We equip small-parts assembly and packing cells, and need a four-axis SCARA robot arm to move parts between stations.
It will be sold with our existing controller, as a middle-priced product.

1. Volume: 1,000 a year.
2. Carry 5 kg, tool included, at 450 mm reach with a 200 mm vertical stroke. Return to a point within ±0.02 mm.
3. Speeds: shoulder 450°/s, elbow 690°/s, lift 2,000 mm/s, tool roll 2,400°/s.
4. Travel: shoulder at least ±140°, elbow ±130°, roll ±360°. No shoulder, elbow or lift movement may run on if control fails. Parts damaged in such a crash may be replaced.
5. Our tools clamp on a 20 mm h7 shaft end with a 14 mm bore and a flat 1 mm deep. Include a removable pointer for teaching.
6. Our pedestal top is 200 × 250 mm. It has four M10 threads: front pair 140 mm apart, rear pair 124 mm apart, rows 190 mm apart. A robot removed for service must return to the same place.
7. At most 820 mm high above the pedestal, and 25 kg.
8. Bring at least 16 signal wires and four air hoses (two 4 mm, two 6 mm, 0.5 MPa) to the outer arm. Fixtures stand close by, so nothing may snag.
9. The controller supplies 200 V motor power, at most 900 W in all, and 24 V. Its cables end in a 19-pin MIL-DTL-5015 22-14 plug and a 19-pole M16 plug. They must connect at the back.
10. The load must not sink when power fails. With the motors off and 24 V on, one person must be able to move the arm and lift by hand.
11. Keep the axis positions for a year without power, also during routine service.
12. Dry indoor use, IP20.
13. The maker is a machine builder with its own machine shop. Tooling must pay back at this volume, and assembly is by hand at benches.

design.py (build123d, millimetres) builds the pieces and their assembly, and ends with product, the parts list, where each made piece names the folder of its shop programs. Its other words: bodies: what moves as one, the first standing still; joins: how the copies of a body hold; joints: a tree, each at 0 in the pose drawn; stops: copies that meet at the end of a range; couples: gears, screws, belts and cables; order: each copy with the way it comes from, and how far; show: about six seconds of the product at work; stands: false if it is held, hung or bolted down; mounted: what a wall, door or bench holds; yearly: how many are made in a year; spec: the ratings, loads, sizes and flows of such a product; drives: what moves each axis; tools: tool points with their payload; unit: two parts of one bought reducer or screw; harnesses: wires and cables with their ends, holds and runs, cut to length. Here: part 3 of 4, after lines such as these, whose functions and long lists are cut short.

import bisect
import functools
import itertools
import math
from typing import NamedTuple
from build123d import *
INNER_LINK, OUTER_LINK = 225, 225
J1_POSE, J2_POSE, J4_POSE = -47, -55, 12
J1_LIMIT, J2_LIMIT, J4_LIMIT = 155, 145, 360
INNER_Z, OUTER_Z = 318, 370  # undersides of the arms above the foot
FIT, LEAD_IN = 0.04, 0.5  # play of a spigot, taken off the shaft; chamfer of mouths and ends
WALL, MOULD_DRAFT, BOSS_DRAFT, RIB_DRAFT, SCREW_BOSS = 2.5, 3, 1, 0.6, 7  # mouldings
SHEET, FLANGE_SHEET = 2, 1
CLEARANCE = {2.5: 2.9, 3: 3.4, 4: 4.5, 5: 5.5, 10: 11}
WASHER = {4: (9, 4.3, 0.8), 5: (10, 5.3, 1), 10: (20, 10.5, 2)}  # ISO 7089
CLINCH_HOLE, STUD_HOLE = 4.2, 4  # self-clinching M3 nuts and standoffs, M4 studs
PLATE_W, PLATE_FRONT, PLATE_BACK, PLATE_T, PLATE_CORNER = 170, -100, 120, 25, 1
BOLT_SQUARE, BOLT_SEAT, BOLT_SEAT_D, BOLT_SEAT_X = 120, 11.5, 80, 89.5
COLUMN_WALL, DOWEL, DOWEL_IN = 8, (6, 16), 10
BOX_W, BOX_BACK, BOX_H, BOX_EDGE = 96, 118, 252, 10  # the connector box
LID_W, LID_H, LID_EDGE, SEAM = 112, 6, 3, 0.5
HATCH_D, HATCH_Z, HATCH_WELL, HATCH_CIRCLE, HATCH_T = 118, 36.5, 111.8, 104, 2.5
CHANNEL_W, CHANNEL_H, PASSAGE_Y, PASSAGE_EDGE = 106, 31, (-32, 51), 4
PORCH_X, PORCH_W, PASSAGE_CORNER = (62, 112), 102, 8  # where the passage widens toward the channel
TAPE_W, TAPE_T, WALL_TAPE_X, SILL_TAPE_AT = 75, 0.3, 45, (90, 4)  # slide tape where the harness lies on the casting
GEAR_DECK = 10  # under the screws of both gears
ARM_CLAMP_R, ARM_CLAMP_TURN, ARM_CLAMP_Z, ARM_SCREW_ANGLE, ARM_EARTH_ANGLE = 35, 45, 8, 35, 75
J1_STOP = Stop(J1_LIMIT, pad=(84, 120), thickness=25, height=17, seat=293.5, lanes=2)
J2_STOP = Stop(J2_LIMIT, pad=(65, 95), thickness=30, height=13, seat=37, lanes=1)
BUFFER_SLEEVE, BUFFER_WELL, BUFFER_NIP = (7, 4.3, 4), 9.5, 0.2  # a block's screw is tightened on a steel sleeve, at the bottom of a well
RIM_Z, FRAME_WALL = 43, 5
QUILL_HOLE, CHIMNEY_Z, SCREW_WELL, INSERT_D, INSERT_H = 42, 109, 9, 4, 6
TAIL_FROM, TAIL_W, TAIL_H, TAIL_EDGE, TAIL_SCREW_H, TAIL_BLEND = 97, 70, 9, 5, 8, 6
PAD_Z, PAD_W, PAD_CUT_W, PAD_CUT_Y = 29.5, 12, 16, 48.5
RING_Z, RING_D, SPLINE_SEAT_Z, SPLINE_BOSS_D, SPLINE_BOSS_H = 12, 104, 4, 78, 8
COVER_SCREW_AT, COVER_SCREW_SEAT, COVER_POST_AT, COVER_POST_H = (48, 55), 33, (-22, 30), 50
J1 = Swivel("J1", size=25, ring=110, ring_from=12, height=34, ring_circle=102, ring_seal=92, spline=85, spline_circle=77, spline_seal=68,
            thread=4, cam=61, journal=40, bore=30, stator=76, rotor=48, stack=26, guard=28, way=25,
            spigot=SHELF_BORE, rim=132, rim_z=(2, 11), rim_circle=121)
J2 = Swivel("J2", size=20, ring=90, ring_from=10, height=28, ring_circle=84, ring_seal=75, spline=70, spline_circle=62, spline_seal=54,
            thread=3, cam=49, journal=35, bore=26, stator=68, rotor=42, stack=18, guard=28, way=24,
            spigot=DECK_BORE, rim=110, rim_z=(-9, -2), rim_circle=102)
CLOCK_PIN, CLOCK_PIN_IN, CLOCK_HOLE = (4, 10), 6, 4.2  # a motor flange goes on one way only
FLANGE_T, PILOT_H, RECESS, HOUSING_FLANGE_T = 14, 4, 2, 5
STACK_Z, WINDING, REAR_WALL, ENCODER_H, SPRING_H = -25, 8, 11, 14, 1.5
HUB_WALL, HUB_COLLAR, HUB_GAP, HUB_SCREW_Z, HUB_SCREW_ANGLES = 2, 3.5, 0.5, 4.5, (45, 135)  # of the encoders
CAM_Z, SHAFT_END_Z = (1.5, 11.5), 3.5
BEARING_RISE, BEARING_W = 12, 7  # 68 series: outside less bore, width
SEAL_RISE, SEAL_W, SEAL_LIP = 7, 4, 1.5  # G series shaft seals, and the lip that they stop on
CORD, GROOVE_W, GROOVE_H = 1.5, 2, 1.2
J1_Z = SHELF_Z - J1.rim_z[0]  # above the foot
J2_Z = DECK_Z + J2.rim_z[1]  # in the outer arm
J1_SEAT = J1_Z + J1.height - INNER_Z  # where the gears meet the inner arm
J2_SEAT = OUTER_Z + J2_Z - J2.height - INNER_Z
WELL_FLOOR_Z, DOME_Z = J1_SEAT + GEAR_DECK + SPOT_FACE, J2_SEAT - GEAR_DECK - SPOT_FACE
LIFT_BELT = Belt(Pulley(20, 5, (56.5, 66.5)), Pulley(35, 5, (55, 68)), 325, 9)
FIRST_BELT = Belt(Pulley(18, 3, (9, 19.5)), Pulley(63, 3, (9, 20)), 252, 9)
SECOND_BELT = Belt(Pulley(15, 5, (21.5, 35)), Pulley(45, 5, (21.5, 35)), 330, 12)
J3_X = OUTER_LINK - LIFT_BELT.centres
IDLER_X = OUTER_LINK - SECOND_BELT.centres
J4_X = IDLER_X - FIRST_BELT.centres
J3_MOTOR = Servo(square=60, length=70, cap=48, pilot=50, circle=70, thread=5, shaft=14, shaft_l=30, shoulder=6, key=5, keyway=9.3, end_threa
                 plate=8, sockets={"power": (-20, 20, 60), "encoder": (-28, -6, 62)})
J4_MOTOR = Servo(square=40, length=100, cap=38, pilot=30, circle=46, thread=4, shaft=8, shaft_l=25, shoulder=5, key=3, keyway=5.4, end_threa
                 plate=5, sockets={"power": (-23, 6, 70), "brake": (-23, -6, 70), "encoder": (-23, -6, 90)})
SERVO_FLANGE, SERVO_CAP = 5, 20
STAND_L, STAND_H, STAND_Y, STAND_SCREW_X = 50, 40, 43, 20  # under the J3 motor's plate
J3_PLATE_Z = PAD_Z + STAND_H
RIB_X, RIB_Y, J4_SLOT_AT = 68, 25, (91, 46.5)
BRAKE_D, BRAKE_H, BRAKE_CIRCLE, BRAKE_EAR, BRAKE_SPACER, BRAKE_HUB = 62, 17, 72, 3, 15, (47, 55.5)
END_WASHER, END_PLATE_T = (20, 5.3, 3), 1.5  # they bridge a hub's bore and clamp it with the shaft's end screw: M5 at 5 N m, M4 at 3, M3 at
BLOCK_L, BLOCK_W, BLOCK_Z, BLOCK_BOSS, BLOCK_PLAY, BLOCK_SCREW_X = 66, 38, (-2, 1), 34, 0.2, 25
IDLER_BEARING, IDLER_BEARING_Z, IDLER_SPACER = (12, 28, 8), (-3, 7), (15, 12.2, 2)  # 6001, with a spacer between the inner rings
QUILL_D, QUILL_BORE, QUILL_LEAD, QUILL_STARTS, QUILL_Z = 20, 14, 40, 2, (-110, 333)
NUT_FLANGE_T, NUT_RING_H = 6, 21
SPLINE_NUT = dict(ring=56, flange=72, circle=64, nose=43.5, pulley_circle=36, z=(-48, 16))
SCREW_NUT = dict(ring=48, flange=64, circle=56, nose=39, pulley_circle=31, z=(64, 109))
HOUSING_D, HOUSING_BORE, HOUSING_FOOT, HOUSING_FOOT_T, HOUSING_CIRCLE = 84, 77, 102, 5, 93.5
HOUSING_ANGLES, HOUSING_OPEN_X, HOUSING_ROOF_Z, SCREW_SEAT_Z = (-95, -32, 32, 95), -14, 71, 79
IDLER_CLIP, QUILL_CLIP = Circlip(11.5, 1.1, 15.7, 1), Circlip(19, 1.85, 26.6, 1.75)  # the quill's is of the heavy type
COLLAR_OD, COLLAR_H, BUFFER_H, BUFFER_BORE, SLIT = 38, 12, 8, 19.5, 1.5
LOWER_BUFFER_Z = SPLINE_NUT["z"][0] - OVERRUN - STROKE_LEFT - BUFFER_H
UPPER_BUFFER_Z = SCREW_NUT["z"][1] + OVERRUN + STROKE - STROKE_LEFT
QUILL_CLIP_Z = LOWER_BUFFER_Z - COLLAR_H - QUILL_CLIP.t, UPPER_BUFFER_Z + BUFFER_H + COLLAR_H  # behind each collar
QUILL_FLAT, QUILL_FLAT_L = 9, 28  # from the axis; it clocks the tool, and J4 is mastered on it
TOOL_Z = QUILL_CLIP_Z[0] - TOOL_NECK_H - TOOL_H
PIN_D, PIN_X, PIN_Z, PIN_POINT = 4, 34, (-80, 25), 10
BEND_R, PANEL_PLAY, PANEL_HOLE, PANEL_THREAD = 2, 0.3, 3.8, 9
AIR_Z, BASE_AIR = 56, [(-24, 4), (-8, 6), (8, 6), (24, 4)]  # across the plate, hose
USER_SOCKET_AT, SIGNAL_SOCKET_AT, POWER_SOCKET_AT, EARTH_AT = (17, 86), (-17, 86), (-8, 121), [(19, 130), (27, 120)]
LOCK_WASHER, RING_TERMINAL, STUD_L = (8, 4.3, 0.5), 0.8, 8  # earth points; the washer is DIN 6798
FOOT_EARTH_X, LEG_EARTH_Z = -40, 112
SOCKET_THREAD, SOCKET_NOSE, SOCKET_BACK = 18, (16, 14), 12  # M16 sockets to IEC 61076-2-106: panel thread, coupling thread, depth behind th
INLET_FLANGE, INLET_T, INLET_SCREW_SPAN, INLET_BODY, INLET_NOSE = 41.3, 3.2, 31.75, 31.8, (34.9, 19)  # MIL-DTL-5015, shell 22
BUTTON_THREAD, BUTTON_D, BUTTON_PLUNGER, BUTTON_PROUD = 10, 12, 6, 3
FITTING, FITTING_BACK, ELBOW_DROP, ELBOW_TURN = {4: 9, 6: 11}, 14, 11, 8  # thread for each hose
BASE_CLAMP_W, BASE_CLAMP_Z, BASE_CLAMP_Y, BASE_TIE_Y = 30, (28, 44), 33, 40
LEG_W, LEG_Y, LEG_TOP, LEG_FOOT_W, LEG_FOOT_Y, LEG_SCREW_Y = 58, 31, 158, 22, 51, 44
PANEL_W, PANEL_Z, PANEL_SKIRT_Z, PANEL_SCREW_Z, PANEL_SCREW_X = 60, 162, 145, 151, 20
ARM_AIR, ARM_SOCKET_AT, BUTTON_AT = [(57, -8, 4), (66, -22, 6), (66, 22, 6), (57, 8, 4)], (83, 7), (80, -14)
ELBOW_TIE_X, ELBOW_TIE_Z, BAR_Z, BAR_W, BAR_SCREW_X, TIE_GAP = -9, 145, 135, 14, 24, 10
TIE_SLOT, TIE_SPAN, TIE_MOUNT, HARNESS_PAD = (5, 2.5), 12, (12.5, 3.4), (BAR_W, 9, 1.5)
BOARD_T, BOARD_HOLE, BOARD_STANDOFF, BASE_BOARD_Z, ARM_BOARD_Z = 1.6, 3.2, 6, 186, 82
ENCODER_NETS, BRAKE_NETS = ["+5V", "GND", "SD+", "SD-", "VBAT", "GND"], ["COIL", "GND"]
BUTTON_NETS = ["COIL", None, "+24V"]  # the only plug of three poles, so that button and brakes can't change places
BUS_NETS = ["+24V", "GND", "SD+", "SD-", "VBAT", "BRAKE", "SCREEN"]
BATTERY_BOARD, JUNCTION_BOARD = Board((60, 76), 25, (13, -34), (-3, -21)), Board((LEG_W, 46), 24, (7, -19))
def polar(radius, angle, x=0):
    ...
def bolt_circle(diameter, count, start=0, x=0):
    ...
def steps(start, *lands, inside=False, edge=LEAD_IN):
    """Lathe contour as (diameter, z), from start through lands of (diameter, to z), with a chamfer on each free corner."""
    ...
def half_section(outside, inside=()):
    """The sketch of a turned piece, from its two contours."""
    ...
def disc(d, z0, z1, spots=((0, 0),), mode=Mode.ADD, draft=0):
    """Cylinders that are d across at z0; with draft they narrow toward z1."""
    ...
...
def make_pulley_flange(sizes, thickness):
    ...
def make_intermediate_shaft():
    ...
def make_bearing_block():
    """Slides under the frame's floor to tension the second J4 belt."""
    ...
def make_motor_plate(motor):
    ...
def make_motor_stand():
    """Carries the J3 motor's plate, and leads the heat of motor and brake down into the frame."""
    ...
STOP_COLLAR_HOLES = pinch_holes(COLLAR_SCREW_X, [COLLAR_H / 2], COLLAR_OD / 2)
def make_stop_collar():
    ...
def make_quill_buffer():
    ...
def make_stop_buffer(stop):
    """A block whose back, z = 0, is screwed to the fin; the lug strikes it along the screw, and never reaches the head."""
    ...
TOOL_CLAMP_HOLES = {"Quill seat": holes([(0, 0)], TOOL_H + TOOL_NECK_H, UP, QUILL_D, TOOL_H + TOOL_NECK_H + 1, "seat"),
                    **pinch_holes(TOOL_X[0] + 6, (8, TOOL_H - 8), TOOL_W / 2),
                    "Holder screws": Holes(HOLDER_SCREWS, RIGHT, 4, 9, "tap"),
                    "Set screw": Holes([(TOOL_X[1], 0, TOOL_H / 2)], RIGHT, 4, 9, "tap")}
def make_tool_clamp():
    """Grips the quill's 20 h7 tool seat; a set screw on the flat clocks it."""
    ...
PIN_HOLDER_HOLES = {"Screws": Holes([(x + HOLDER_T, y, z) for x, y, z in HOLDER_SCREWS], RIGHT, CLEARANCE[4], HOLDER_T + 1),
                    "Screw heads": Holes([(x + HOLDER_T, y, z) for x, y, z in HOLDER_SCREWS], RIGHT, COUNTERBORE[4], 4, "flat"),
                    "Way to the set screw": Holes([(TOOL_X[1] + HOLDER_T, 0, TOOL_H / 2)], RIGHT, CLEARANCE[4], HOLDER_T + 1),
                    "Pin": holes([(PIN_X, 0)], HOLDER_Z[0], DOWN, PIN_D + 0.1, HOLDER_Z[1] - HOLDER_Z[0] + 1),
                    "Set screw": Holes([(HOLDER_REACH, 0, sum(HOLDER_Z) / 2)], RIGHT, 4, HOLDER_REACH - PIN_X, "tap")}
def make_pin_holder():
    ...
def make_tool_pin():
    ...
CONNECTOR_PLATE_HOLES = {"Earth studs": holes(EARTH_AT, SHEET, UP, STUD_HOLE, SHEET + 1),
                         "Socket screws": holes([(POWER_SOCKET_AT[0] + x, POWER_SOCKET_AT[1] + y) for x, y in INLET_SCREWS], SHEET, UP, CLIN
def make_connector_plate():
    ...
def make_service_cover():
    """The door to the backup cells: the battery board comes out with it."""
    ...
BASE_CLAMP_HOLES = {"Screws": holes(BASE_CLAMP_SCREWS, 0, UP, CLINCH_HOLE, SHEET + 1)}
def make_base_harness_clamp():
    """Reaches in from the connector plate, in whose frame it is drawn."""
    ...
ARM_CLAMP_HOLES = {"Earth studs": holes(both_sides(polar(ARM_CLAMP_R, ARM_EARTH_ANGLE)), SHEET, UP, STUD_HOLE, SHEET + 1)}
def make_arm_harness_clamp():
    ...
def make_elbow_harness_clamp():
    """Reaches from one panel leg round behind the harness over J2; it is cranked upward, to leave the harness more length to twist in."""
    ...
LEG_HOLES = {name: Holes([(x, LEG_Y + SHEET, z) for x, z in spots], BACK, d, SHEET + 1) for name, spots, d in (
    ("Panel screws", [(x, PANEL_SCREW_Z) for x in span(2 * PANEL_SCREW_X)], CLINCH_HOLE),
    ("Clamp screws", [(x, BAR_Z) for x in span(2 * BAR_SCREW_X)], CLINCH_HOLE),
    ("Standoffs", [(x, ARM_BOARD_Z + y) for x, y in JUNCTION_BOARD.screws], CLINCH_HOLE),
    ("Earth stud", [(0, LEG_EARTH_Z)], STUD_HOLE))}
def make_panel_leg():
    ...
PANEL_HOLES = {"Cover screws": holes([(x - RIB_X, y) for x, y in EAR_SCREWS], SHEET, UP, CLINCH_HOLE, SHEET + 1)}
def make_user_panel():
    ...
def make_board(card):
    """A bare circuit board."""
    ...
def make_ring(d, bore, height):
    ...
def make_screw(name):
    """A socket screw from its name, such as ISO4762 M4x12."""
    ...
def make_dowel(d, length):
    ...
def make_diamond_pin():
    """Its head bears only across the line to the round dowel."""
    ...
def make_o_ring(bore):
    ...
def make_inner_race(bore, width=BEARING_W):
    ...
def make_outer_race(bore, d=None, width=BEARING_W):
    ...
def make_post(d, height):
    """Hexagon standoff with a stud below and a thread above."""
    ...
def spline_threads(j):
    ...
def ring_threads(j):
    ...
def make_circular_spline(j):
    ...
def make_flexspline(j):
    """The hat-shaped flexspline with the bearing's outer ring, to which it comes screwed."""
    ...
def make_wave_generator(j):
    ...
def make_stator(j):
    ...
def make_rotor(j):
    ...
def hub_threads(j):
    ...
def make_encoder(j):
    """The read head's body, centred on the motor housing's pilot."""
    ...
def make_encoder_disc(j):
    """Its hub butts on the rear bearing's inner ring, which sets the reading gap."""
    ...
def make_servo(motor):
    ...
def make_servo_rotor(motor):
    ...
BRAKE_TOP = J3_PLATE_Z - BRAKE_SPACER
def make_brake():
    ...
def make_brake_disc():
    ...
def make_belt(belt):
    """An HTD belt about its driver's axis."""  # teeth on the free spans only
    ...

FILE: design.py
def make_quill():
    """Hollow ball screw spline shaft. Its two right-hand helical grooves and four straight ones run out through the top end, which enters the nuts."""
    d, start, pitch = QUILL_D - 0.02, LOWER_BUFFER_Z, QUILL_LEAD // QUILL_STARTS
    with BuildPart() as groove:
        path = Edge.make_helix(QUILL_LEAD, QUILL_LEAD, d / 2 + 0.8)
        with BuildSketch(Plane.XZ):
            with Locations((d / 2 + 0.8, 0)):
                Circle(1.9)
        sweep(path=path, is_frenet=True)
    with BuildPart() as quill:
        revolve(half_section(steps(QUILL_Z[0], (d, QUILL_Z[1])), steps(QUILL_Z[0], (QUILL_BORE, QUILL_Z[1]), inside=True)), Axis.Z)
        for z in (QUILL_CLIP_Z[0], QUILL_CLIP_Z[1] + QUILL_CLIP.t - QUILL_CLIP.groove_w):
            tube(2 * d, QUILL_CLIP.groove, z, z + QUILL_CLIP.groove_w, Mode.SUBTRACT)
        block((QUILL_FLAT, d), span(d), (QUILL_Z[0], QUILL_Z[0] + QUILL_FLAT_L), Mode.SUBTRACT)
        for first in range(start, start + 2 * QUILL_LEAD, pitch):
            with Locations(*[Pos(0, 0, z) * Rot(0, 0, 20) for z in range(first, QUILL_Z[1], 2 * QUILL_LEAD)]):
                add(groove.part, mode=Mode.SUBTRACT)
        disc(3, start, QUILL_Z[1], bolt_circle(d + 1.6, 4, 45), Mode.SUBTRACT)
    return quill.part


def nut_race(nut, z, play):
    """The V of a rotary nut's own bearing, centred at z."""
    return [(nut["nose"] - FIT + play, z - 2), (nut["nose"] + 4 + play, z), (nut["nose"] - FIT + play, z + 2)]


def make_nut_ring(nut, seat, way):
    """The flanged outer ring of a rotary nut. Its flange lies on seat; way says to which side its body stands."""
    lands = [(nut["flange"] - FIT, seat + NUT_FLANGE_T), (nut["ring"] - FIT, seat + NUT_FLANGE_T + NUT_RING_H)] if way > 0 else \
            [(nut["ring"] - FIT, seat), (nut["flange"] - FIT, seat + NUT_FLANGE_T)]
    start = seat if way > 0 else seat - NUT_RING_H
    with BuildPart() as ring:
        inside = [(nut["nose"] + 0.06, start), *nut_race(nut, seat + 3 + 10 * way, 0.1), (nut["nose"] + 0.06, lands[-1][1])]
        revolve(half_section(steps(start, *lands, edge=0.3), inside), Axis.Z)
        disc(CLEARANCE[4], seat, seat + NUT_FLANGE_T, bolt_circle(nut["circle"], 6, 30), Mode.SUBTRACT)
    return ring.part


def nut_threads(nut, way):
    return holes(bolt_circle(nut["pulley_circle"], 6), nut["z"][way < 0], (0, 0, -way), 4, 9, "flat")


def make_nut(nut, seat, way):
    """The turning part of a rotary nut: the pulley's seat at one end, the wiper at the other."""
    (low, high), d, wiper = nut["z"], nut["nose"] - FIT, 34
    neck = seat + 3 + way * (NUT_RING_H + 4)
    race = nut_race(nut, seat + 3 + 10 * way, 0)
    outside = [(d, low), *race, (d, neck), (wiper, neck), (wiper, high)] if way > 0 else [(wiper, low), (wiper, neck), (d, neck), *race, (d, high)]
    with BuildPart() as body:
        revolve(half_section(outside, [(QUILL_D + FIT, low), (QUILL_D + FIT, high)]), Axis.Z)
        drill({"Threads": nut_threads(nut, way)})
    return body.part


SOCKET_PINS = dict(zip(map(str, range(1, 20)), [*bolt_circle(9, 12), *bolt_circle(4.5, 6), (0, 0)]))
INLET_PINS = dict(zip("ABCDEFGHJKLMNPRSTUV", [*bolt_circle(20, 12), *bolt_circle(10, 6), (0, 0)]))  # insert 22-14


def make_socket():
    """Round M16 panel socket; z = 0 is the panel's inner face."""
    with BuildPart() as socket:
        nose, tip = SOCKET_NOSE
        revolve(half_section(steps(-SOCKET_BACK, (nose, -2), (SOCKET_THREAD + 3, 0), (SOCKET_THREAD, PANEL_THREAD), SOCKET_NOSE, edge=0.3)), Axis.Z)
        tube(nose - 2, nose - 4.5, tip - 7, tip, Mode.SUBTRACT)
        disc(1, tip - 5, tip, list(SOCKET_PINS.values()), Mode.SUBTRACT)
    return socket.part


def make_power_socket():
    """Flanged inlet with pins in a threaded shell; the middle pin is earth, and leads. z = 0 is the panel's inner face."""
    with BuildPart() as inlet:
        face = SHEET + INLET_T
        tip = face + INLET_NOSE[1]
        revolve(half_section(steps(-SOCKET_BACK, (INLET_BODY, SHEET), (INLET_NOSE[0], tip))), Axis.Z)
        extrude(oblong(span(INLET_FLANGE), INLET_FLANGE, SHEET, 4), INLET_T)
        disc(CLEARANCE[3], SHEET, face, INLET_SCREWS, Mode.SUBTRACT)
        disc(INLET_NOSE[0] - 4.5, face + 2, tip, mode=Mode.SUBTRACT)
        disc(1.6, face, tip - 7, list(INLET_PINS.values()))
        disc(1.6, face, tip - 4, [INLET_PINS["V"]])
    return inlet.part


def make_button():
    """Push button's body; z = 0 is the panel's inner face."""
    with BuildPart() as button:
        revolve(half_section(steps(-SOCKET_BACK, (BUTTON_D, 0), (BUTTON_THREAD, PANEL_THREAD), edge=0.3)), Axis.Z)
        disc(BUTTON_PLUNGER + FIT, 0, PANEL_THREAD, mode=Mode.SUBTRACT)
    return button.part


def make_fitting(hose, elbow=False):
    """Push-in bulkhead union; z = 0 is the panel's inner face, and an elbow opens toward -x."""
    with BuildPart() as fitting:
        back = ELBOW_DROP + hose / 2 + 2.5 if elbow else FITTING_BACK
        revolve(half_section(steps(-back, (hose + 4.5, 0), (FITTING[hose], PANEL_THREAD), (hose + 3, PANEL_THREAD + 2), edge=0.3)), Axis.Z)
        hexagon(FITTING[hose] + 2, -3, 0)
        if elbow:
            with Locations(Pos(-FITTING_BACK / 2, 0, -ELBOW_DROP) * Rot(0, 90, 0)):
                Cylinder(hose / 2 + 2, FITTING_BACK)
                Cylinder(hose / 2, FITTING_BACK, mode=Mode.SUBTRACT)
        disc(hose + 0.1, -ELBOW_DROP - 1 if elbow else -back, PANEL_THREAD + 2, mode=Mode.SUBTRACT)
    return fitting.part


def make_panel_nut(thread):
    with BuildPart() as nut:
        hexagon(thread + (3 if thread > 12 else 2), 0, 3)
        disc(thread, 0, 3, mode=Mode.SUBTRACT)
    return nut.part


def make_shaft_seal(shaft):
    with BuildPart() as seal:
        revolve(half_section(steps(0, (shaft + SEAL_RISE, SEAL_W), edge=0.3), [(shaft + 2, 0), (shaft, 1.5), (shaft, 2.5), (shaft + 2, SEAL_W)]), Axis.Z)
    return seal.part


def make_wave_washer(j):
    return make_ring(j.rear_journal + BEARING_RISE - 0.5, j.rear_journal + 6, SPRING_H)


def make_tie_mount():
    with BuildPart() as mount:
        side, height = TIE_MOUNT
        block(span(side), span(side), (0, 1.2))
        block(span(8), span(5), (0, height))
        block(span(3.2), span(side), (1.2, height - 1), Mode.SUBTRACT)
    return mount.part


def make_insert():
    with BuildPart() as insert:
        tube(INSERT_D, 3, -INSERT_H, 0)
    return insert.part


def make_clinch_nut():
    with BuildPart() as nut:
        tube(6.3, 3, 0, 1.5)
        tube(CLINCH_HOLE, 3, -0.9, 0)
    return nut.part


def make_earth_stud():  # without the head that sinks flush into the sheet
    with BuildPart() as stud:
        revolve(half_section([(STUD_HOLE, 0), (STUD_HOLE, STUD_L - LEAD_IN), (STUD_HOLE - 2 * LEAD_IN, STUD_L)]), Axis.Z)
    return stud.part


def make_earth_nut():
    with BuildPart() as nut:
        hexagon(7, 0, 3.2)
        disc(4, 0, 3.2, mode=Mode.SUBTRACT)
    return nut.part


def make_harness_pad():
    with BuildPart() as pad:
        block(span(HARNESS_PAD[0]), span(HARNESS_PAD[1]), (0, HARNESS_PAD[2]))
    return pad.part


def make_wall_tape():
    with BuildPart() as tape:
        with BuildSketch(Plane.YZ.offset(WALL_TAPE_X)):
            with Locations((PASSAGE_Y[1] - 2 * PASSAGE_CORNER, (WELL_FLOOR_Z + CHANNEL_H) / 2)):
                RectangleRounded(4 * PASSAGE_CORNER, CHANNEL_H - WELL_FLOOR_Z, PASSAGE_CORNER)
            offset(amount=-TAPE_T, mode=Mode.SUBTRACT)
        extrude(amount=TAPE_W)
        split(bisect_by=Plane.ZX.offset(PASSAGE_Y[1] - PASSAGE_CORNER))
    return tape.part


def make_sill_tape():
    (x, y), bend = SILL_TAPE_AT, (SILL_X - PASSAGE_EDGE, WELL_FLOOR_Z - PASSAGE_EDGE)
    with BuildPart() as tape:
        with BuildSketch(Plane.XZ.offset(-y)):
            with Locations(bend):
                Circle(PASSAGE_EDGE + TAPE_T)
                Circle(PASSAGE_EDGE, mode=Mode.SUBTRACT)
                Rectangle(2 * PASSAGE_EDGE, 2 * PASSAGE_EDGE, align=Align.MIN, mode=Mode.INTERSECT)
        extrude(amount=TAPE_W / 2, both=True)
        block((x, bend[0]), span(TAPE_W, y), (WELL_FLOOR_Z, WELL_FLOOR_Z + TAPE_T))
    return tape.part


def make_circlip(size):  # without its eyes
    with BuildPart() as clip:
        tube(size.d, size.groove, 0, size.t)
        block((0, size.d), span(SLIT), (0, size.t), Mode.SUBTRACT)
    return clip.part


# ---- Where the links and units stand
def flat_on(origin, out, x):
    return Plane(origin, x_dir=x, z_dir=out).location


BASE = Pos(0, 0, PLATE_T)
SHOULDER = BASE * Pos(0, 0, J1_Z)
INNER = BASE * Pos(0, 0, INNER_Z) * Rot(0, 0, J1_POSE - 90)
SHOULDER_OUT = INNER * Pos(0, 0, J1_SEAT - J1.height)
OUTER = INNER * Pos(INNER_LINK, 0, OUTER_Z - INNER_Z) * Rot(0, 0, J2_POSE)
ELBOW = OUTER * flat_on((0, 0, J2_Z), DOWN, BACK)
ELBOW_OUT = INNER * flat_on((INNER_LINK, 0, J2_SEAT + J2.height), DOWN, RIGHT)
BUSH = OUTER * Pos(0, 0, J2_Z - J2.encoder_end)
J1_BUFFERS, J2_BUFFERS = buffer_seats(J1_STOP, BASE * J1_FIN), buffer_seats(J2_STOP, INNER * J2_FIN)
BUFFERS = J1_BUFFERS + J2_BUFFERS
WRIST, LIFT, IDLER, ROLL = (OUTER * Pos(x, 0, 0) for x in (OUTER_LINK, J3_X, IDLER_X, J4_X))
J3_FACE, J4_FACE = LIFT * Pos(0, 0, J3_PLATE_Z + J3_MOTOR.plate), ROLL * Pos(0, 0, PAD_Z + J4_MOTOR.plate)
QUILL = WRIST * Rot(0, 0, J4_POSE)
COLLARS = [QUILL * Pos(0, 0, LOWER_BUFFER_Z - COLLAR_H) * Rot(0, 0, 180), QUILL * Pos(0, 0, UPPER_BUFFER_Z + BUFFER_H)]
TOOL = QUILL * Pos(0, 0, TOOL_Z)
REAR = BASE * flat_on((0, BOX_BACK, 0), BACK, LEFT)
LEGS = [OUTER * Pos(RIB_X, 0, 0) * Rot(0, 0, turn) for turn in (0, 180)]
PANEL = OUTER * Pos(0, 0, PANEL_Z)
BASE_BOARD = REAR * flat_on((0, BASE_BOARD_Z, SHEET - BOARD_STANDOFF), DOWN, RIGHT)
ARM_BOARD = OUTER * flat_on((RIB_X, -LEG_Y - BOARD_STANDOFF, ARM_BOARD_Z), FRONT, RIGHT)
BOARD_POSTS = [place * Pos(x, y) for place, card in ((BASE_BOARD, BATTERY_BOARD), (ARM_BOARD, JUNCTION_BOARD)) for x, y in card.screws]
BASE_FITTINGS = [(REAR * Pos(x, AIR_Z) * Rot(0, 0, 30), hose) for x, hose in BASE_AIR]
ARM_FITTINGS = [(PANEL * Pos(x, y) * Rot(0, 0, math.copysign(ELBOW_TURN, y)), hose) for x, y, hose in ARM_AIR]

POWER_SOCKET, SIGNAL_SOCKET, BUTTON = REAR * Pos(*POWER_SOCKET_AT), REAR * Pos(*SIGNAL_SOCKET_AT), PANEL * Pos(*BUTTON_AT)
USER_SOCKETS = [REAR * Pos(*USER_SOCKET_AT), PANEL * Pos(*ARM_SOCKET_AT)]
TIE_MOUNTS = [*(BASE * flat_on((side * (BOX_W / 2 - COLUMN_WALL), 70, z), (-side, 0, 0), along) for side, z, along in ((1, 150, FRONT), (-1, 150, FRONT), (-1, 112, DOWN))),
              OUTER * flat_on((48, -LEG_Y, 116), BACK, DOWN)]
ARM_CLAMP, USER_PANEL = INNER * Pos(0, 0, ARM_CLAMP_Z) * Rot(0, 0, ARM_CLAMP_TURN), PANEL * Pos(RIB_X, 0)
HARNESS_PADS = [BASE * flat_on((0, BASE_TIE_Y, BASE_CLAMP_Z[1]), UP, FRONT), ARM_CLAMP * Pos(ARM_CLAMP_R, 0, SHEET),
                OUTER * flat_on((ELBOW_TIE_X - TIE_GAP, 0, ELBOW_TIE_Z), RIGHT, UP)]
# Each earth stud stands along its z, and its wire leaves along its x
EARTH_STUDS = [*(REAR * flat_on((*at, SHEET), DOWN, wire) for at, wire in zip(EARTH_AT, (BACK, FRONT))),
               *(ARM_CLAMP * flat_on((x, y, 0), UP, LEFT) for x, y, _ in ARM_CLAMP_HOLES["Earth studs"].mouths),
               LEGS[0] * flat_on((0, LEG_Y, LEG_EARTH_Z), BACK, LEFT)]
CLINCH_NUTS = [frame * place * Rot(180, 0, 0) for frame, pattern in (
    (REAR, BASE_CLAMP_HOLES["Screws"]), (LEGS[0], LEG_HOLES["Clamp screws"]), (LEGS[0], LEG_HOLES["Panel screws"]),
    (LEGS[1], LEG_HOLES["Panel screws"]), (USER_PANEL, PANEL_HOLES["Cover screws"]), (REAR, CONNECTOR_PLATE_HOLES["Socket screws"]))
    for place in pattern.places(-SHEET)]
HUB_SCREWS = [frame * hole.places(-HUB_GAP - FIT / 2)[0] for j, frame in ((J1, SHOULDER), (J2, ELBOW)) for hole in hub_threads(j).values()]
ON_SHEET = Pos(0, 0, SHEET)

# The screws of drives, pulleys, buffers, brackets and tool go in with medium thread locker.
SCREWS = {"Foot bolt": "ISO4762 M10x30", "Rear plate screw": "ISO7380 M4x8", "Earth screw": "ISO7380 M4x8",
          "Bracket screw": "ISO7380 M3x6", "Board screw": "ISO7380 M3x6", "Power socket screw": "ISO4762 M3x8",
          "J1 spline screw": "ISO4762 M4x20", "J1 output screw": "ISO4762 M4x20", "J1 flange screw": "ISO4762 M4x12",
          "J2 spline screw": "ISO4762 M3x20", "J2 output screw": "ISO4762 M3x20", "J2 flange screw": "ISO4762 M4x16",
          "Motor housing screw": "ISO4762 M3x10", "Wave generator screw": "ISO4762 M2.5x12",
          "J1 encoder screw": "ISO4762 M3x20", "J2 encoder screw": "ISO4762 M3x25", "Hub set screw": "ISO4026 M3x3",
          "Guard screw": "ISO7380 M3x8", "Harness clamp screw": "ISO7380 M5x10", "Buffer screw": "ISO4762 M4x12",
          "Shoulder lid screw": "ISO10642 M3x8", "Lid screw": "ISO10642 M3x12", "Nose screw": "ISO10642 M3x12",
          "Rotary nut screw": "ISO4762 M4x12", "Nut housing screw": "ISO4762 M5x12",
          "J3 pulley screw": "ISO4762 M4x20", "J4 pulley screw": "ISO4762 M4x25",
          "J3 motor screw": "ISO4762 M5x12", "J3 plate screw": "ISO4762 M5x60", "J3 thread lock screw": "ISO7380 M5x10", "Brake screw": "ISO4762 M4x25",
          "J4 motor screw": "ISO4762 M4x10", "J4 plate screw": "ISO4762 M4x12", "J4 thread lock screw": "ISO7380 M3x8",
          "Intermediate thread lock screw": "ISO7380 M4x8", "Bearing block screw": "ISO7380 M4x10", "Leg screw": "ISO4762 M4x10",
          "Rear cover screw": "ISO4762 M3x16", "Front cover screw": "ISO7380 M4x10", "Top cover screw": "ISO7380 M3x8",
          "Clamp screw": "ISO4762 M4x16", "Holder thread lock screw": "ISO4762 M4x10", "Pin set screw": "ISO4026 M4x12", "Tool set screw": "ISO4026 M4x8"}


def screws(name, frames, pattern, lift=0):
    """Copies of the named screw in a hole pattern of one frame or several, their heads lift above the mouths."""
    return [frame * place * make_screw(SCREWS[name]) for frame in (frames if isinstance(frames, list) else [frames]) for place in pattern.places(lift)]


def washers(frame, pattern, lift):
    return [frame * place * make_ring(*WASHER[pattern.d]) for place in pattern.places(lift)]


def on_both_drives(name, pattern, lift):
    return screws(name, SHOULDER, pattern(J1), lift) + screws(name, ELBOW, pattern(J2), lift)


def lifted(frame, z):
    return frame * Pos(0, 0, z)


if __name__ == "__main__":
    leg, collar, stand = make_panel_leg(), make_stop_collar(), make_motor_stand()
    assembly = Compound(children=[
        Location() * make_mounting_plate(),  # Mounting plate-1
        BASE * Pos(*FOOT_DOWELS[0], -DOWEL_IN) * make_dowel(*DOWEL),  # Foot dowel-1
        BASE * Pos(*FOOT_DOWELS[1], -DOWEL_IN) * make_diamond_pin(),  # Diamond pin-1
        BASE * make_column(),  # Column-1
        *washers(Location(), PLATE_HOLES["Foot bolts"], BOLT_SEAT),  # Washer M10
        *screws("Foot bolt", Location(), PLATE_HOLES["Foot bolts"], BOLT_SEAT + WASHER[10][2]),  # Foot bolt
        REAR * make_connector_plate(),  # Connector plate-1
        REAR * make_service_cover(),  # Service cover-1
        *screws("Rear plate screw", BASE, COLUMN_HOLES["Rear plate screws"], SHEET),  # Rear plate screw
        REAR * make_base_harness_clamp(),  # Base harness clamp-1
        *screws("Bracket screw", REAR, BASE_CLAMP_HOLES["Screws"], SHEET),  # Bracket screw
        *[place * make_clinch_nut() for place in CLINCH_NUTS],  # Clinch nut
        *[place * make_harness_pad() for place in HARNESS_PADS],  # Harness pad
        *[place * make_earth_stud() for place in EARTH_STUDS],  # Earth stud
        *[lifted(place, SHEET + RING_TERMINAL) * make_ring(*LOCK_WASHER) for place in EARTH_STUDS],  # Earth lock washer
        *[lifted(place, SHEET + RING_TERMINAL + LOCK_WASHER[2]) * make_earth_nut() for place in EARTH_STUDS],  # Earth nut
        *[BASE * place * make_ring(*LOCK_WASHER) for place in COLUMN_HOLES["Earth screw"].places()],  # Earth lock washer
        *screws("Earth screw", BASE, COLUMN_HOLES["Earth screw"], LOCK_WASHER[2]),  # Earth screw
        POWER_SOCKET * make_power_socket(),  # Power socket-1
        *screws("Power socket screw", REAR, CONNECTOR_PLATE_HOLES["Socket screws"], INLET_T),  # Power socket screw
        SIGNAL_SOCKET * make_socket(),  # Signal socket-1
        *[place * make_socket() for place in USER_SOCKETS],  # User socket
        *[place * ON_SHEET * make_panel_nut(SOCKET_THREAD) for place in [SIGNAL_SOCKET, *USER_SOCKETS]],  # Panel nut M18
        BUTTON * make_button(),  # Brake release switch-1
        lifted(BUTTON, BUTTON_PROUD) * make_dowel(BUTTON_PLUNGER, PANEL_THREAD),  # Brake release button-1
        BUTTON * ON_SHEET * make_panel_nut(BUTTON_THREAD),  # Panel nut M10-1
        *[place * make_fitting(4) for place, hose in BASE_FITTINGS if hose == 4],  # Small air union
        *[place * make_fitting(6) for place, hose in BASE_FITTINGS if hose == 6],  # Large air union
        *[place * make_fitting(4, True) for place, hose in ARM_FITTINGS if hose == 4],  # Small air elbow
        *[place * make_fitting(6, True) for place, hose in ARM_FITTINGS if hose == 6],  # Large air elbow
        *[place * ON_SHEET * make_panel_nut(FITTING[4]) for place, hose in BASE_FITTINGS + ARM_FITTINGS if hose == 4],  # Panel nut M9
        *[place * ON_SHEET * make_panel_nut(FITTING[6]) for place, hose in BASE_FITTINGS + ARM_FITTINGS if hose == 6],  # Panel nut M11
        *[place * make_tie_mount() for place in TIE_MOUNTS],  # Tie mount
        BASE_BOARD * make_board(BATTERY_BOARD),  # Battery board-1
        ARM_BOARD * make_board(JUNCTION_BOARD),  # Junction board-1
        *[lifted(place, -BOARD_STANDOFF) * make_ring(CLINCH_HOLE, 3, BOARD_STANDOFF) for place in BOARD_POSTS],  # Board standoff
        *screws("Board screw", BOARD_POSTS, holes([(0, 0)], BOARD_T, UP, 3, BOARD_T)),  # Board screw

        SHOULDER * make_motor_flange(J1),  # J1 motor flange-1
        SHOULDER * make_motor_housing(J1),  # J1 motor housing-1
        SHOULDER * make_rotor_shaft(J1),  # J1 rotor shaft-1
        SHOULDER * make_stator(J1),  # J1 stator-1
        lifted(SHOULDER, J1.stack_end) * make_rotor(J1),  # J1 rotor-1
        lifted(SHOULDER, -FLANGE_T) * make_inner_race(J1.journal),  # Bearing 6808 inner ring-1
        lifted(SHOULDER, -FLANGE_T) * make_outer_race(J1.journal),  # Bearing 6808 outer ring-1
        lifted(SHOULDER, J1.rear_bearing) * make_inner_race(J1.rear_journal),  # Bearing 6807 inner ring-1
        lifted(SHOULDER, J1.rear_bearing) * make_outer_race(J1.rear_journal),  # Bearing 6807 outer ring-1
        lifted(SHOULDER, J1.rear_bearing - SPRING_H) * make_wave_washer(J1),  # J1 wave washer-1
        lifted(SHOULDER, -SEAL_LIP - SEAL_W) * make_shaft_seal(J1.journal),  # Shaft seal 40-1
        lifted(SHOULDER_OUT, J1.height) * make_shaft_seal(J1.hub),  # Shaft seal 45-1
        SHOULDER * make_encoder(J1),  # J1 encoder-1
        SHOULDER * make_encoder_disc(J1),  # J1 encoder disc-1
        SHOULDER * make_circular_spline(J1),  # J1 circular spline-1
        SHOULDER_OUT * make_flexspline(J1),  # J1 flexspline-1
        SHOULDER * make_wave_generator(J1),  # J1 wave generator-1
        lifted(SHOULDER, GROOVE_H / 2) * make_o_ring(J1.spline_seal),  # J1 spline O-ring-1
        lifted(SHOULDER_OUT, J1.height - GROOVE_H / 2) * make_o_ring(J1.ring_seal),  # J1 output O-ring-1
        SHOULDER_OUT * make_cable_guard(J1),  # J1 cable guard-1
        *screws("J1 spline screw", SHOULDER, spline_threads(J1), FLANGE_T - J1.thread - 1),  # J1 spline screw
        *screws("J1 output screw", SHOULDER_OUT, ring_threads(J1), GEAR_DECK),  # J1 output screw
        *screws("J1 flange screw", SHOULDER, flange_holes(J1)["Rim screw heads"], -4),  # J1 flange screw

        ELBOW * make_motor_flange(J2),  # J2 motor flange-1
        ELBOW * make_motor_housing(J2),  # J2 motor housing-1
        ELBOW * make_rotor_shaft(J2),  # J2 rotor shaft-1
        ELBOW * make_stator(J2),  # J2 stator-1
        lifted(ELBOW, J2.stack_end) * make_rotor(J2),  # J2 rotor-1
        lifted(ELBOW, -FLANGE_T) * make_inner_race(J2.journal),  # Bearing 6807 inner ring-2
        lifted(ELBOW, -FLANGE_T) * make_outer_race(J2.journal),  # Bearing 6807 outer ring-2
        lifted(ELBOW, J2.rear_bearing) * make_inner_race(J2.rear_journal),  # Bearing 6806 inner ring-1
        lifted(ELBOW, J2.rear_bearing) * make_outer_race(J2.rear_journal),  # Bearing 6806 outer ring-1
        lifted(ELBOW, J2.rear_bearing - SPRING_H) * make_wave_washer(J2),  # J2 wave washer-1
        lifted(ELBOW, -SEAL_LIP - SEAL_W) * make_shaft_seal(J2.journal),  # Shaft seal 35-1
        lifted(ELBOW_OUT, J2.height) * make_shaft_seal(J2.hub),  # Shaft seal 40-2
        ELBOW * make_encoder(J2),  # J2 encoder-1
        ELBOW * make_encoder_disc(J2),  # J2 encoder disc-1
        ELBOW * make_circular_spline(J2),  # J2 circular spline-1
        ELBOW_OUT * make_flexspline(J2),  # J2 flexspline-1
        ELBOW * make_wave_generator(J2),  # J2 wave generator-1
        lifted(ELBOW, GROOVE_H / 2) * make_o_ring(J2.spline_seal),  # J2 spline O-ring-1
        lifted(ELBOW_OUT, J2.height - GROOVE_H / 2) * make_o_ring(J2.ring_seal),  # J2 output O-ring-1
        ELBOW_OUT * make_cable_guard(J2),  # J2 cable guard-1
        ELBOW_OUT * make_cable_liner(),  # J2 cable liner-1
        BUSH * make_bush_holder(),  # J2 bush holder-1
        BUSH * make_cable_bush(),  # J2 cable bush-1
        *screws("J2 spline screw", ELBOW, spline_threads(J2), FLANGE_T - J2.thread - 1),  # J2 spline screw
        *screws("J2 output screw", ELBOW_OUT, ring_threads(J2), GEAR_DECK),  # J2 output screw
        *screws("J2 flange screw", ELBOW, flange_holes(J2)["Rim screws"]),  # J2 flange screw

        *on_both_drives("Motor housing screw", lambda j: flange_holes(j)["Motor screws"], HOUSING_FLANGE_T),  # Motor housing screw
        *on_both_drives("Wave generator screw", lambda j: shaft_holes(j)["Wave generator screws"], CAM_Z[1] - SHAFT_END_Z),  # Wave generator screw
        *screws("J1 encoder screw", SHOULDER, housing_holes(J1)["Encoder screws"], ENCODER_H),  # J1 encoder screw
        *screws("J2 encoder screw", BUSH, BUSH_HOLDER_HOLES["Screws"]),  # J2 encoder screw
        *[place * make_screw(SCREWS["Hub set screw"]) for place in HUB_SCREWS],  # Hub set screw
        *screws("Guard screw", SHOULDER_OUT, guard_holes(J1)["Screws"]) + screws("Guard screw", ELBOW_OUT, guard_holes(J2)["Screws"]),  # Guard screw
        *[frame * table["Clocking pin"].places(-CLOCK_PIN_IN)[0] * make_dowel(*CLOCK_PIN) for frame, table in ((BASE, COLUMN_HOLES), (OUTER, FRAME_HOLES))],  # Clocking pin
        *[place * make_stop_buffer(J1_STOP) for place in J1_BUFFERS],  # J1 stop buffer
        *[place * make_stop_buffer(J2_STOP) for place in J2_BUFFERS],  # J2 stop buffer
        *[place * make_ring(*BUFFER_SLEEVE) for place in BUFFERS],  # Buffer sleeve
        *[lifted(place, BUFFER_SLEEVE[2]) * make_ring(*WASHER[4]) for place in BUFFERS],  # Buffer washer
        *screws("Buffer screw", BUFFERS, holes([(0, 0)], BUFFER_SLEEVE[2], UP, 4, 0), WASHER[4][2]),  # Buffer screw

        INNER * make_inner_arm(),  # Inner arm-1
        lifted(INNER, HATCH_Z) * make_shoulder_lid(),  # Shoulder lid-1
        *screws("Shoulder lid screw", INNER, INNER_ARM_HOLES["Shoulder lid screws"], HATCH_T),  # Shoulder lid screw
        INNER * make_inner_arm_lid(),  # Inner arm lid-1
        *screws("Lid screw", INNER, INNER_ARM_HOLES["Lid screws"], LID_H),  # Lid screw
        INNER * make_wall_tape(),  # Wall slide tape-1
        INNER * make_sill_tape(),  # Sill slide tape-1
        ARM_CLAMP * make_arm_harness_clamp(),  # Arm harness clamp-1
        *screws("Harness clamp screw", INNER, INNER_ARM_HOLES["Clamp screws"], SHEET),  # Harness clamp screw

        OUTER * make_outer_arm_frame(),  # Outer arm frame-1
        OUTER * make_cover(),  # Cover-1
        *[OUTER * place * make_insert() for place in holes(COVER_SCREWS, RIM_Z, DOWN, INSERT_D, INSERT_H).places()],  # Cover insert
        *screws("Rear cover screw", OUTER, FRAME_HOLES["Cover screw heads"], -COVER_SCREW_SEAT),  # Rear cover screw
        *[WRIST * place * make_post(4, COVER_POST_H) for place in NUT_HOUSING_HOLES["Cover posts"].places()],  # Cover post
        *screws("Front cover screw", WRIST, NUT_HOUSING_HOLES["Cover posts"], COVER_POST_H + WALL),  # Front cover screw
        *screws("Top cover screw", USER_PANEL, PANEL_HOLES["Cover screws"], WALL),  # Top cover screw
        WRIST * make_nose(),  # Nose-1
        *screws("Nose screw", OUTER, FRAME_HOLES["Nose screws"], TAIL_SCREW_H),  # Nose screw

        WRIST * make_nut_ring(SPLINE_NUT, SPLINE_SEAT_Z, -1),  # Spline nut ring-1
        WRIST * make_nut(SPLINE_NUT, SPLINE_SEAT_Z, -1),  # Spline nut-1
        WRIST * make_pulley(SPLINE_NUT_WHEEL),  # Spline nut pulley-1
        *screws("J4 pulley screw", WRIST, SPLINE_NUT_WHEEL.holes["Screws"]),  # J4 pulley screw
        *screws("Rotary nut screw", WRIST, holes(bolt_circle(SPLINE_NUT["circle"], 6, 30), SPLINE_SEAT_Z, UP, 4, 0), NUT_FLANGE_T),  # Rotary nut screw
        WRIST * make_nut_housing(),  # Nut housing-1
        *screws("Nut housing screw", OUTER, FRAME_HOLES["Nut housing screws"], HOUSING_FOOT_T),  # Nut housing screw
        WRIST * make_nut_ring(SCREW_NUT, SCREW_SEAT_Z, 1),  # Screw nut ring-1
        WRIST * make_nut(SCREW_NUT, SCREW_SEAT_Z, 1),  # Screw nut-1
        WRIST * make_pulley(SCREW_NUT_WHEEL),  # Screw nut pulley-1
        *screws("J3 pulley screw", WRIST, SCREW_NUT_WHEEL.holes["Screws"]),  # J3 pulley screw
        *screws("Rotary nut screw", WRIST, NUT_HOUSING_HOLES["Screw nut screws"], NUT_FLANGE_T),  # Rotary nut screw

        *[LIFT * Pos(0, y, PAD_Z) * stand for y in span(2 * STAND_Y)],  # Motor stand
        lifted(LIFT, J3_PLATE_Z) * make_motor_plate(J3_MOTOR),  # J3 motor plate-1
        *washers(OUTER, FRAME_HOLES["J3 plate screws"], STAND_H + J3_MOTOR.plate),  # Washer M5
        *screws("J3 plate screw", OUTER, FRAME_HOLES["J3 plate screws"], STAND_H + J3_MOTOR.plate + WASHER[5][2]),  # J3 plate screw
        J3_FACE * make_servo(J3_MOTOR),  # J3 motor-1
        J3_FACE * make_servo_rotor(J3_MOTOR),  # J3 rotor-1
        *screws("J3 motor screw", J3_FACE, holes(servo_screws(J3_MOTOR), SERVO_FLANGE, UP, 5, 0)),  # J3 motor screw
        LIFT * make_pulley(J3_MOTOR_WHEEL),  # J3 motor pulley-1
        lifted(LIFT, LIFT_BELT.driver.z[0] - FLANGE_SHEET) * make_pulley_flange(J3_FLANGE, FLANGE_SHEET),  # J3 pulley flange-1
        LIFT * make_belt(LIFT_BELT),  # J3 belt-1
        *[LIFT * Pos(x, y, BRAKE_TOP) * make_ring(7, 4.3, BRAKE_SPACER) for x, y in BRAKE_SCREWS],  # Brake spacer
        LIFT * make_brake(),  # Brake-1
        LIFT * make_brake_disc(),  # Brake disc-1
        *screws("Brake screw", LIFT, holes(BRAKE_SCREWS, BRAKE_TOP - BRAKE_EAR, DOWN, 4, 0)),  # Brake screw
        lifted(LIFT, BRAKE_HUB[0] - END_WASHER[2]) * make_ring(*END_WASHER),  # Shaft end washer-1
        *screws("J3 thread lock screw", LIFT, holes([(0, 0)], BRAKE_HUB[0], DOWN, 5, 0), END_WASHER[2]),  # J3 thread lock screw

        lifted(ROLL, PAD_Z) * make_motor_plate(J4_MOTOR),  # J4 motor plate-1
        *washers(OUTER, FRAME_HOLES["J4 plate screws"], J4_MOTOR.plate),  # Washer M4
        *screws("J4 plate screw", OUTER, FRAME_HOLES["J4 plate screws"], J4_MOTOR.plate + WASHER[4][2]),  # J4 plate screw
        J4_FACE * make_servo(J4_MOTOR),  # J4 motor-1
        J4_FACE * make_servo_rotor(J4_MOTOR),  # J4 rotor-1
        *screws("J4 motor screw", J4_FACE, holes(servo_screws(J4_MOTOR), SERVO_FLANGE, UP, 4, 0)),  # J4 motor screw
        ROLL * make_pulley(J4_MOTOR_WHEEL),  # J4 motor pulley-1
        lifted(ROLL, FIRST_BELT.driver.z[0] - END_PLATE_T) * make_pulley_flange(J4_FLANGE, END_PLATE_T),  # J4 pulley flange-1
        *screws("J4 thread lock screw", ROLL, holes([(0, 0)], FIRST_BELT.driver.z[0], DOWN, 3, 0), END_PLATE_T),  # J4 thread lock screw
        ROLL * make_belt(FIRST_BELT),  # J4 first belt-1
        IDLER * make_bearing_block(),  # Bearing block-1
        *washers(OUTER, FRAME_HOLES["Bearing block screws"], BLOCK_Z[1] - BLOCK_Z[0]),  # Washer M4
        *screws("Bearing block screw", OUTER, FRAME_HOLES["Bearing block screws"], BLOCK_Z[1] - BLOCK_Z[0] + WASHER[4][2]),  # Bearing block screw
        *[lifted(IDLER, z) * make_inner_race(*IDLER_BEARING[::2]) for z in IDLER_BEARING_Z],  # Bearing 6001 inner ring
        *[lifted(IDLER, z) * make_outer_race(*IDLER_BEARING) for z in IDLER_BEARING_Z],  # Bearing 6001 outer ring
        lifted(IDLER, IDLER_BEARING_Z[1] - IDLER_SPACER[2]) * make_ring(*IDLER_SPACER),  # Bearing spacer-1
        IDLER * make_intermediate_shaft(),  # Intermediate shaft-1
        lifted(IDLER, IDLER_BEARING_Z[0] - IDLER_CLIP.t) * make_circlip(IDLER_CLIP),  # Circlip-1
        IDLER * make_pulley(IDLER_WHEEL),  # Intermediate pulley-1
        lifted(IDLER, SECOND_BELT.driver.z[1]) * make_pulley_flange(IDLER_FLANGE, END_PLATE_T),  # Intermediate pulley flange-1
        *screws("Intermediate thread lock screw", IDLER, holes([(0, 0)], SECOND_BELT.driver.z[1], UP, 4, 0), END_PLATE_T),  # Intermediate thread lock screw
        IDLER * make_belt(SECOND_BELT),  # J4 second belt-1

        *[place * leg for place in LEGS],  # Panel leg
        *screws("Leg screw", OUTER, FRAME_HOLES["Leg screws"], SHEET),  # Leg screw
        USER_PANEL * make_user_panel(),  # User panel-1
        *screws("Bracket screw", LEGS, LEG_HOLES["Panel screws"], SHEET),  # Bracket screw
        lifted(OUTER, BAR_Z) * make_elbow_harness_clamp(),  # Elbow harness clamp-1
        *screws("Bracket screw", LEGS[0], LEG_HOLES["Clamp screws"], SHEET),  # Bracket screw

        QUILL * make_quill(),  # Quill-1
        *[lifted(QUILL, z) * make_quill_buffer() for z in (LOWER_BUFFER_Z, UPPER_BUFFER_Z)],  # Quill buffer
        *[place * collar for place in COLLARS],  # Stop collar
        *screws("Clamp screw", COLLARS, STOP_COLLAR_HOLES["Clamp screw ways"]) + screws("Clamp screw", TOOL, TOOL_CLAMP_HOLES["Clamp screw ways"]),  # Clamp screw
        *[lifted(QUILL, z) * make_circlip(QUILL_CLIP) for z in QUILL_CLIP_Z],  # Quill circlip
        TOOL * make_tool_clamp(),  # Tool clamp-1
        *screws("Tool set screw", TOOL, TOOL_CLAMP_HOLES["Set screw"]),  # Tool set screw
        TOOL * make_pin_holder(),  # Pin holder-1

        *screws("Holder thread lock screw", TOOL, PIN_HOLDER_HOLES["Screw heads"], -4),  # Holder thread lock screw
        TOOL * Pos(PIN_X, 0) * make_tool_pin(),  # Tool pin-1
        *screws("Pin set screw", TOOL, PIN_HOLDER_HOLES["Set screw"]),  # Pin set screw
    ])


# ---- Wiring
def spot(frame, x=0, y=0, z=0):
    return [round(v, 3) for v in (frame * Pos(x, y, z)).position]


def heading(frame, way):
    return [round(v, 6) for v in (frame * Pos(*way)).position - frame.position]


def end(on, by, frame, at, out, row=None, **more):
    return {"on": on, "by": by, "at": spot(frame, *at), "out": heading(frame, out), **({"row": heading(frame, row)} if row else {}), **more}


def solder_cups(on, frame, pins):
    return end(on, "solder", frame, (0, 0, -SOCKET_BACK), DOWN, pins={name: spot(frame, x, y, -SOCKET_BACK) for name, (x, y) in pins.items()})


def port(board, ref):
    return {"board": f"{board} board-1", "ref": ref, "keyed": "by a marker sleeve"}


def servo_plug(axis, name):
    motor, face = {"J3": (J3_MOTOR, J3_FACE), "J4": (J4_MOTOR, J4_FACE)}[axis]
    plug = {"power": "Micro-Fit 2x2", "encoder": "JST GH 6", "brake": "JST GH 2"}[name]
    return end(f"{axis} motor-1", plug, face, motor.sockets[name], LEFT, BACK, keyed="by a marker sleeve")


def tie(on, frame, at, along):
    return {"tie": on, "at": spot(frame, *at), "along": heading(frame, along)}


def led(frame, *points):
    return [spot(frame, *point) for point in points]


def on_mount(n, name="mount"):
    return {name: tie(f"Tie mount-{n}", TIE_MOUNTS[n - 1], (0, 0, TIE_MOUNT[1] + 2), RIGHT)}


def inline(name, way, mates):
    """One half of a plug pair: way is 1 for the unit's own lead and -1 for the harness."""
    body, plug, frame, at, toward_unit = INLINE_PAIRS[name]
    return {"body": body, "by": plug, "at": spot(frame, *at), "out": heading(frame, way * Vector(toward_unit)), "mates": mates, "keyed": "by a marker sleeve"}


def motor_cores(axis, pins):
    return [["PE" if phase == "PE" else f"{axis} {phase}", pin, str(n), colour, MOTOR_AMPS[axis] * (phase != "PE")]
            for n, (pin, (phase, colour)) in enumerate(zip(pins, PHASES.items()), 1)]


def user_cores(name):
    """The user lines of one cable and its screen, from a socket's pins to those of the plug pair."""
    lines = [(f"USER {n}", str(n), COLOURS[n % 10], 0.2) for n in USER_LINES[name]] + [("USER SCREEN", "shell", "green", 0)]
    return [[net, pin, str(k), colour, amps] for k, (net, pin, colour, amps) in enumerate(lines, 1)]


def straight_cores(nets, amps):
    return [[net, str(n), str(n), colour, amps.get(net, 0)] for n, (net, colour) in enumerate(zip(nets, COLOURS), 1) if net]


def singles(cores, start, finish, kind="AWG26 {} PTFE"):
    return [[net, f"{start}.{first}", f"{finish}.{last}", kind.format(colour), amps] for net, first, last, colour, amps in cores]


def stator_lead(j, frame, size, length):
    """A stator's own wires; their contacts are pushed into the plug once they are threaded."""
    ends = {"unit": end(f"{j.name} stator-1", "lead", frame, (j.lead_r, 0, j.housing_end - 2), DOWN, BACK),
            "plug": inline(j.name, 1, f"Arm.{j.name}") | {"fitted_in_place": True}}
    return {"name": f"{j.name} lead", "after": f"{j.name} flange screw-1", "ends": ends, "runs": [["unit", length, "plug"]],
            "wires": singles(motor_cores(j.name, "1234"), "unit", "plug", size + " {} PTFE 600 V")}


def board_lead(name, after, board, unit, cores, *way):
    return {"name": f"{name} lead", "after": after, "ends": {"board": board, "unit": unit},
            "runs": [{"via": ["board", *way, "unit"], "cover": "twisted"}], "wires": singles(cores, "board", "unit")}


MOTOR_AMPS = {"J1": 2.8, "J2": 1.6, "J3": 1.6, "J4": 0.9}
MOTOR_PINS = {"J1": "ABCN", "J2": "DEFR", "J3": "GHJS", "J4": "KLMU"}
USER_LINES, USER_PINS = {"user A": range(1, 11), "user B": range(11, 20)}, {**SOCKET_PINS, "shell": (-7, 0)}
PHASES = {"U": "red", "V": "white", "W": "black", "PE": "green-yellow"}
COLOURS = ["red", "black", "blue", "white", "orange", "brown", "yellow", "violet", "grey", "pink"]
TWIST_LENGTH = 3  # mm for each degree, which the 6 mm hoses ask
HOSES = {4: "4x2.5", 6: "6x4"}
AIR_LINES = list(enumerate(("Small air {}-1", "Large air {}-1", "Large air {}-2", "Small air {}-2"), 1))
ENCODER_CORES = straight_cores(ENCODER_NETS, {"+5V": 0.13, "GND": 0.07})
BUTTON_TERMINALS = {"1": (0, 2.5), "2": (0, -2.5)}
BUTTON_CORES = [[net, pin, terminal, colour, amps] for terminal, (net, pin, _, colour, amps)
                in zip(BUTTON_TERMINALS, straight_cores(BUTTON_NETS, dict.fromkeys(BUTTON_NETS, 0.7)))]
INLINE_PAIRS = {"J1": ("base", "Micro-Fit 2x2", BASE, (33, 44, 150), FRONT), "J2": ("outer arm", "Micro-Fit 2x2", OUTER, (3, 28, 120), DOWN),
                "user A": ("outer arm", "DF11 2x6", OUTER, (*polar(30, -60, ELBOW_TIE_X), 172), (*polar(1, -60), 0)),
                "user B": ("outer arm", "DF11 2x5", OUTER, (*polar(30, 50, ELBOW_TIE_X), 172), (*polar(1, 50), 0))}

# The servo amplifiers and the two-channel stop circuit are in the separate controller; its stop button cuts their supply and the brakes'.
#   200 V three-phase from one amplifier each, through the power socket: J1 2.8 A (8.5 peak), J2 and J3 1.6 A (4.8), J4 0.9 A (2.7), each with earth
#   24 V 0.7 A from the brake output, through the signal socket, a fuse of its own and both boards, to the J3 and J4 brakes
#   24 V 0.8 A standing supply, through the signal socket: each board makes 5 V of it for its encoders, and the release button puts it on both brakes
#   one RS-485 bus, through the signal socket, on which each encoder answers to the address of its axis
#   3.6 V 0.24 mA from two cells on the battery board to all four encoders; one cell keeps the counts while the other is changed
#   earth from the power socket's leading pin to the connector plate, and on from stud to stud to the inner arm and the outer arm
#   19 user lines and four air lines of 0.59 MPa from the connector plate to the user panel
# Through the joints the motor cables have their own jackets, and all low voltages run in screens: the user cables' on the sockets' shells, the bus cable's on a screw of each board.
# The arm harness is made on the connector plate at the bench, greased, drawn in plugs first, and tied at mid-travel.
# J1 twists it in a braided loop in the column, and J2 in a loose S that lies on slide tape and on the lid of the inner arm.
HARNESSES = [
    {"name": "Arm", "after": "@connector unit",
     "ends": {"power": solder_cups("Power socket-1", POWER_SOCKET, INLET_PINS), "user in": solder_cups("User socket-1", USER_SOCKETS[0], USER_PINS),
              **{f"earth {n}": end(f"Earth stud-{n}", "ring M4", place, (0, 0, SHEET), RIGHT, UP) for n, place in enumerate(EARTH_STUDS, 1)},
              "bus out": port("Battery", "J2"), "bus in": port("Junction", "J1"),
              **{axis: inline(axis, -1, f"{axis} lead.plug") for axis in ("J1", "J2")}, **{axis: servo_plug(axis, "power") for axis in ("J3", "J4")},
              **{name: inline(name, -1, f"User lead.{name}") for name in USER_LINES},
              **{f"air in {n}": end(copy.format("union"), "fitting", place, (0, 0, -FITTING_BACK), DOWN) for (n, copy), (place, _) in zip(AIR_LINES, BASE_FITTINGS)},
              **{f"air out {n}": end(copy.format("elbow"), "fitting", place, (-FITTING_BACK, 0, -ELBOW_DROP), LEFT, after="Bracket screw-5")
                 for (n, copy), (place, _) in zip(AIR_LINES, ARM_FITTINGS)}},
     "holds": {**{name.lower(): tie(f"{name} harness clamp-1", pad, (0, 0, TIE_GAP), RIGHT) for name, pad in zip(("Base", "Arm", "Elbow"), HARNESS_PADS)},
               **on_mount(1), **on_mount(3, "bus mount")},
     "runs": [["power", 110, "base"], ["power", 60, "mount", 20, "J1"], ["user in", 85, "base"],
              ["power", 85, *led(BASE, (0, 85, 140), (-17, 100, 152)), "earth 1"], ["earth 2", 110, *led(BASE, (-27, 100, 98), (-10, 66, 60)), "base"],
              ["arm", 105, *led(ARM_CLAMP, (45, 8, 19), (34, 22, 22), (-8, 36, 22), (-21, 35, 12)), "earth 3"],
              ["earth 4", 90, *led(ARM_CLAMP, (-20, -33, 10), (-8, -30, 20), (16, -16, 18)), "arm"],
              ["elbow", 120, *led(OUTER, (0, 8, 162), (20, 22, 130), (34, 36, 114)), "earth 5"],
              ["bus out", 100, "bus mount", 90, "base"],
              *([f"air in {n}", length, "base"] for n, length in enumerate((72, 67, 67, 72), 1)),
              {"via": ["base", TWIST_LENGTH * J1_LIMIT, *led(BASE, (18, -2, 48), (10, -36, 62), (-28, -24, 92), (-22, 8, 130), (0, 0, 180), (0, 0, 290)),
                       *led(ARM_CLAMP, (6, 0, 4)), "arm"], "cover": "braid"},
              ["arm", TWIST_LENGTH * J2_LIMIT, *led(INNER, (66, 42, 18), (106, 18, 16), (134, -22, 15), (170, -42, 9), (204, -24, 7), (220, -6, 18)),
               *led(OUTER, (0, 0, 0), (0, 0, 100)), "elbow"],
              *(["elbow", 69, f"air out {n}"] for n in (1, 4)),
              *(["elbow", 87, *led(OUTER, (-4, side * 2, 163), (10, side * 9, 169), (32, side * 17, 158)), f"air out {n}"] for n, side in ((2, -1), (3, 1))),
              *(["elbow", 45, name] for name in USER_LINES),
              ["elbow", 140, *led(OUTER, (6, 4, 163), (32, 14, 141), (60, 19, 139)), "J3"],
              ["elbow", 132, *led(OUTER, (4, 10, 166), (16, 22, 135), (24, 20, 110)), "J4"], ["elbow", 98, *led(OUTER, (-5, 14, 168)), "J2"],
              ["elbow", 130, *led(OUTER, (8, -12, 170), (34, -37, 135)), "bus in"]],
     "wires": [*singles(motor_cores("J1", MOTOR_PINS["J1"]), "power", "J1", "AWG22 {} PTFE 600 V"),
               ["PE", "power.V", "earth 1.1", "AWG18 green-yellow PTFE 600 V"],
               *(["PE", f"earth {n}.1", f"earth {n + 1}.1", "AWG20 green-yellow flex PTFE 600 V"] for n in (2, 4))],
     "cables": [*({"kind": "4x0.25 torsion robot cable 600 V, thin-wall ETFE cores", "d": 4, "from": "power", "to": axis, "cores": motor_cores(axis, MOTOR_PINS[axis])}
                  for axis in ("J2", "J3", "J4")),
                {"kind": "3x2x0.14 screened twisted-pair torsion robot cable", "d": 4, "from": "bus out", "to": "bus in",
                 "cores": straight_cores(BUS_NETS, {"+24V": 0.8, "GND": 0.8, "BRAKE": 0.7})},
                *({"kind": "10x0.05 screened torsion robot cable, thin-wall ETFE cores", "d": 3.7, "from": "user in", "to": name, "cores": user_cores(name)}
                  for name in USER_LINES),
                *({"kind": f"PU hose {HOSES[hose]}", "d": hose, "from": f"air in {n}", "to": f"air out {n}"}
                  for n, (_, hose) in enumerate(BASE_AIR, 1))]},
    stator_lead(J1, SHOULDER, "AWG22", 75), stator_lead(J2, ELBOW, "AWG24", 22),
    {"name": "User lead", "after": "@user panel unit",
     "ends": {"socket": solder_cups("User socket-2", USER_SOCKETS[1], USER_PINS) | {"after": "User socket-2"},
              **{name: inline(name, 1, f"Arm.{name}") for name in USER_LINES}},
     "runs": [["socket", 115, *led(OUTER, (70, 2, 140), (36, -20, 140), (24, -34, 158)), "user A"],
              ["socket", 110, *led(OUTER, (70, 8, 140), (36, 20, 141), (24, 33, 158)), "user B"]],
     "wires": [wire for name in USER_LINES for wire in singles(user_cores(name), "socket", name, "AWG28 {} PTFE 600 V")]},
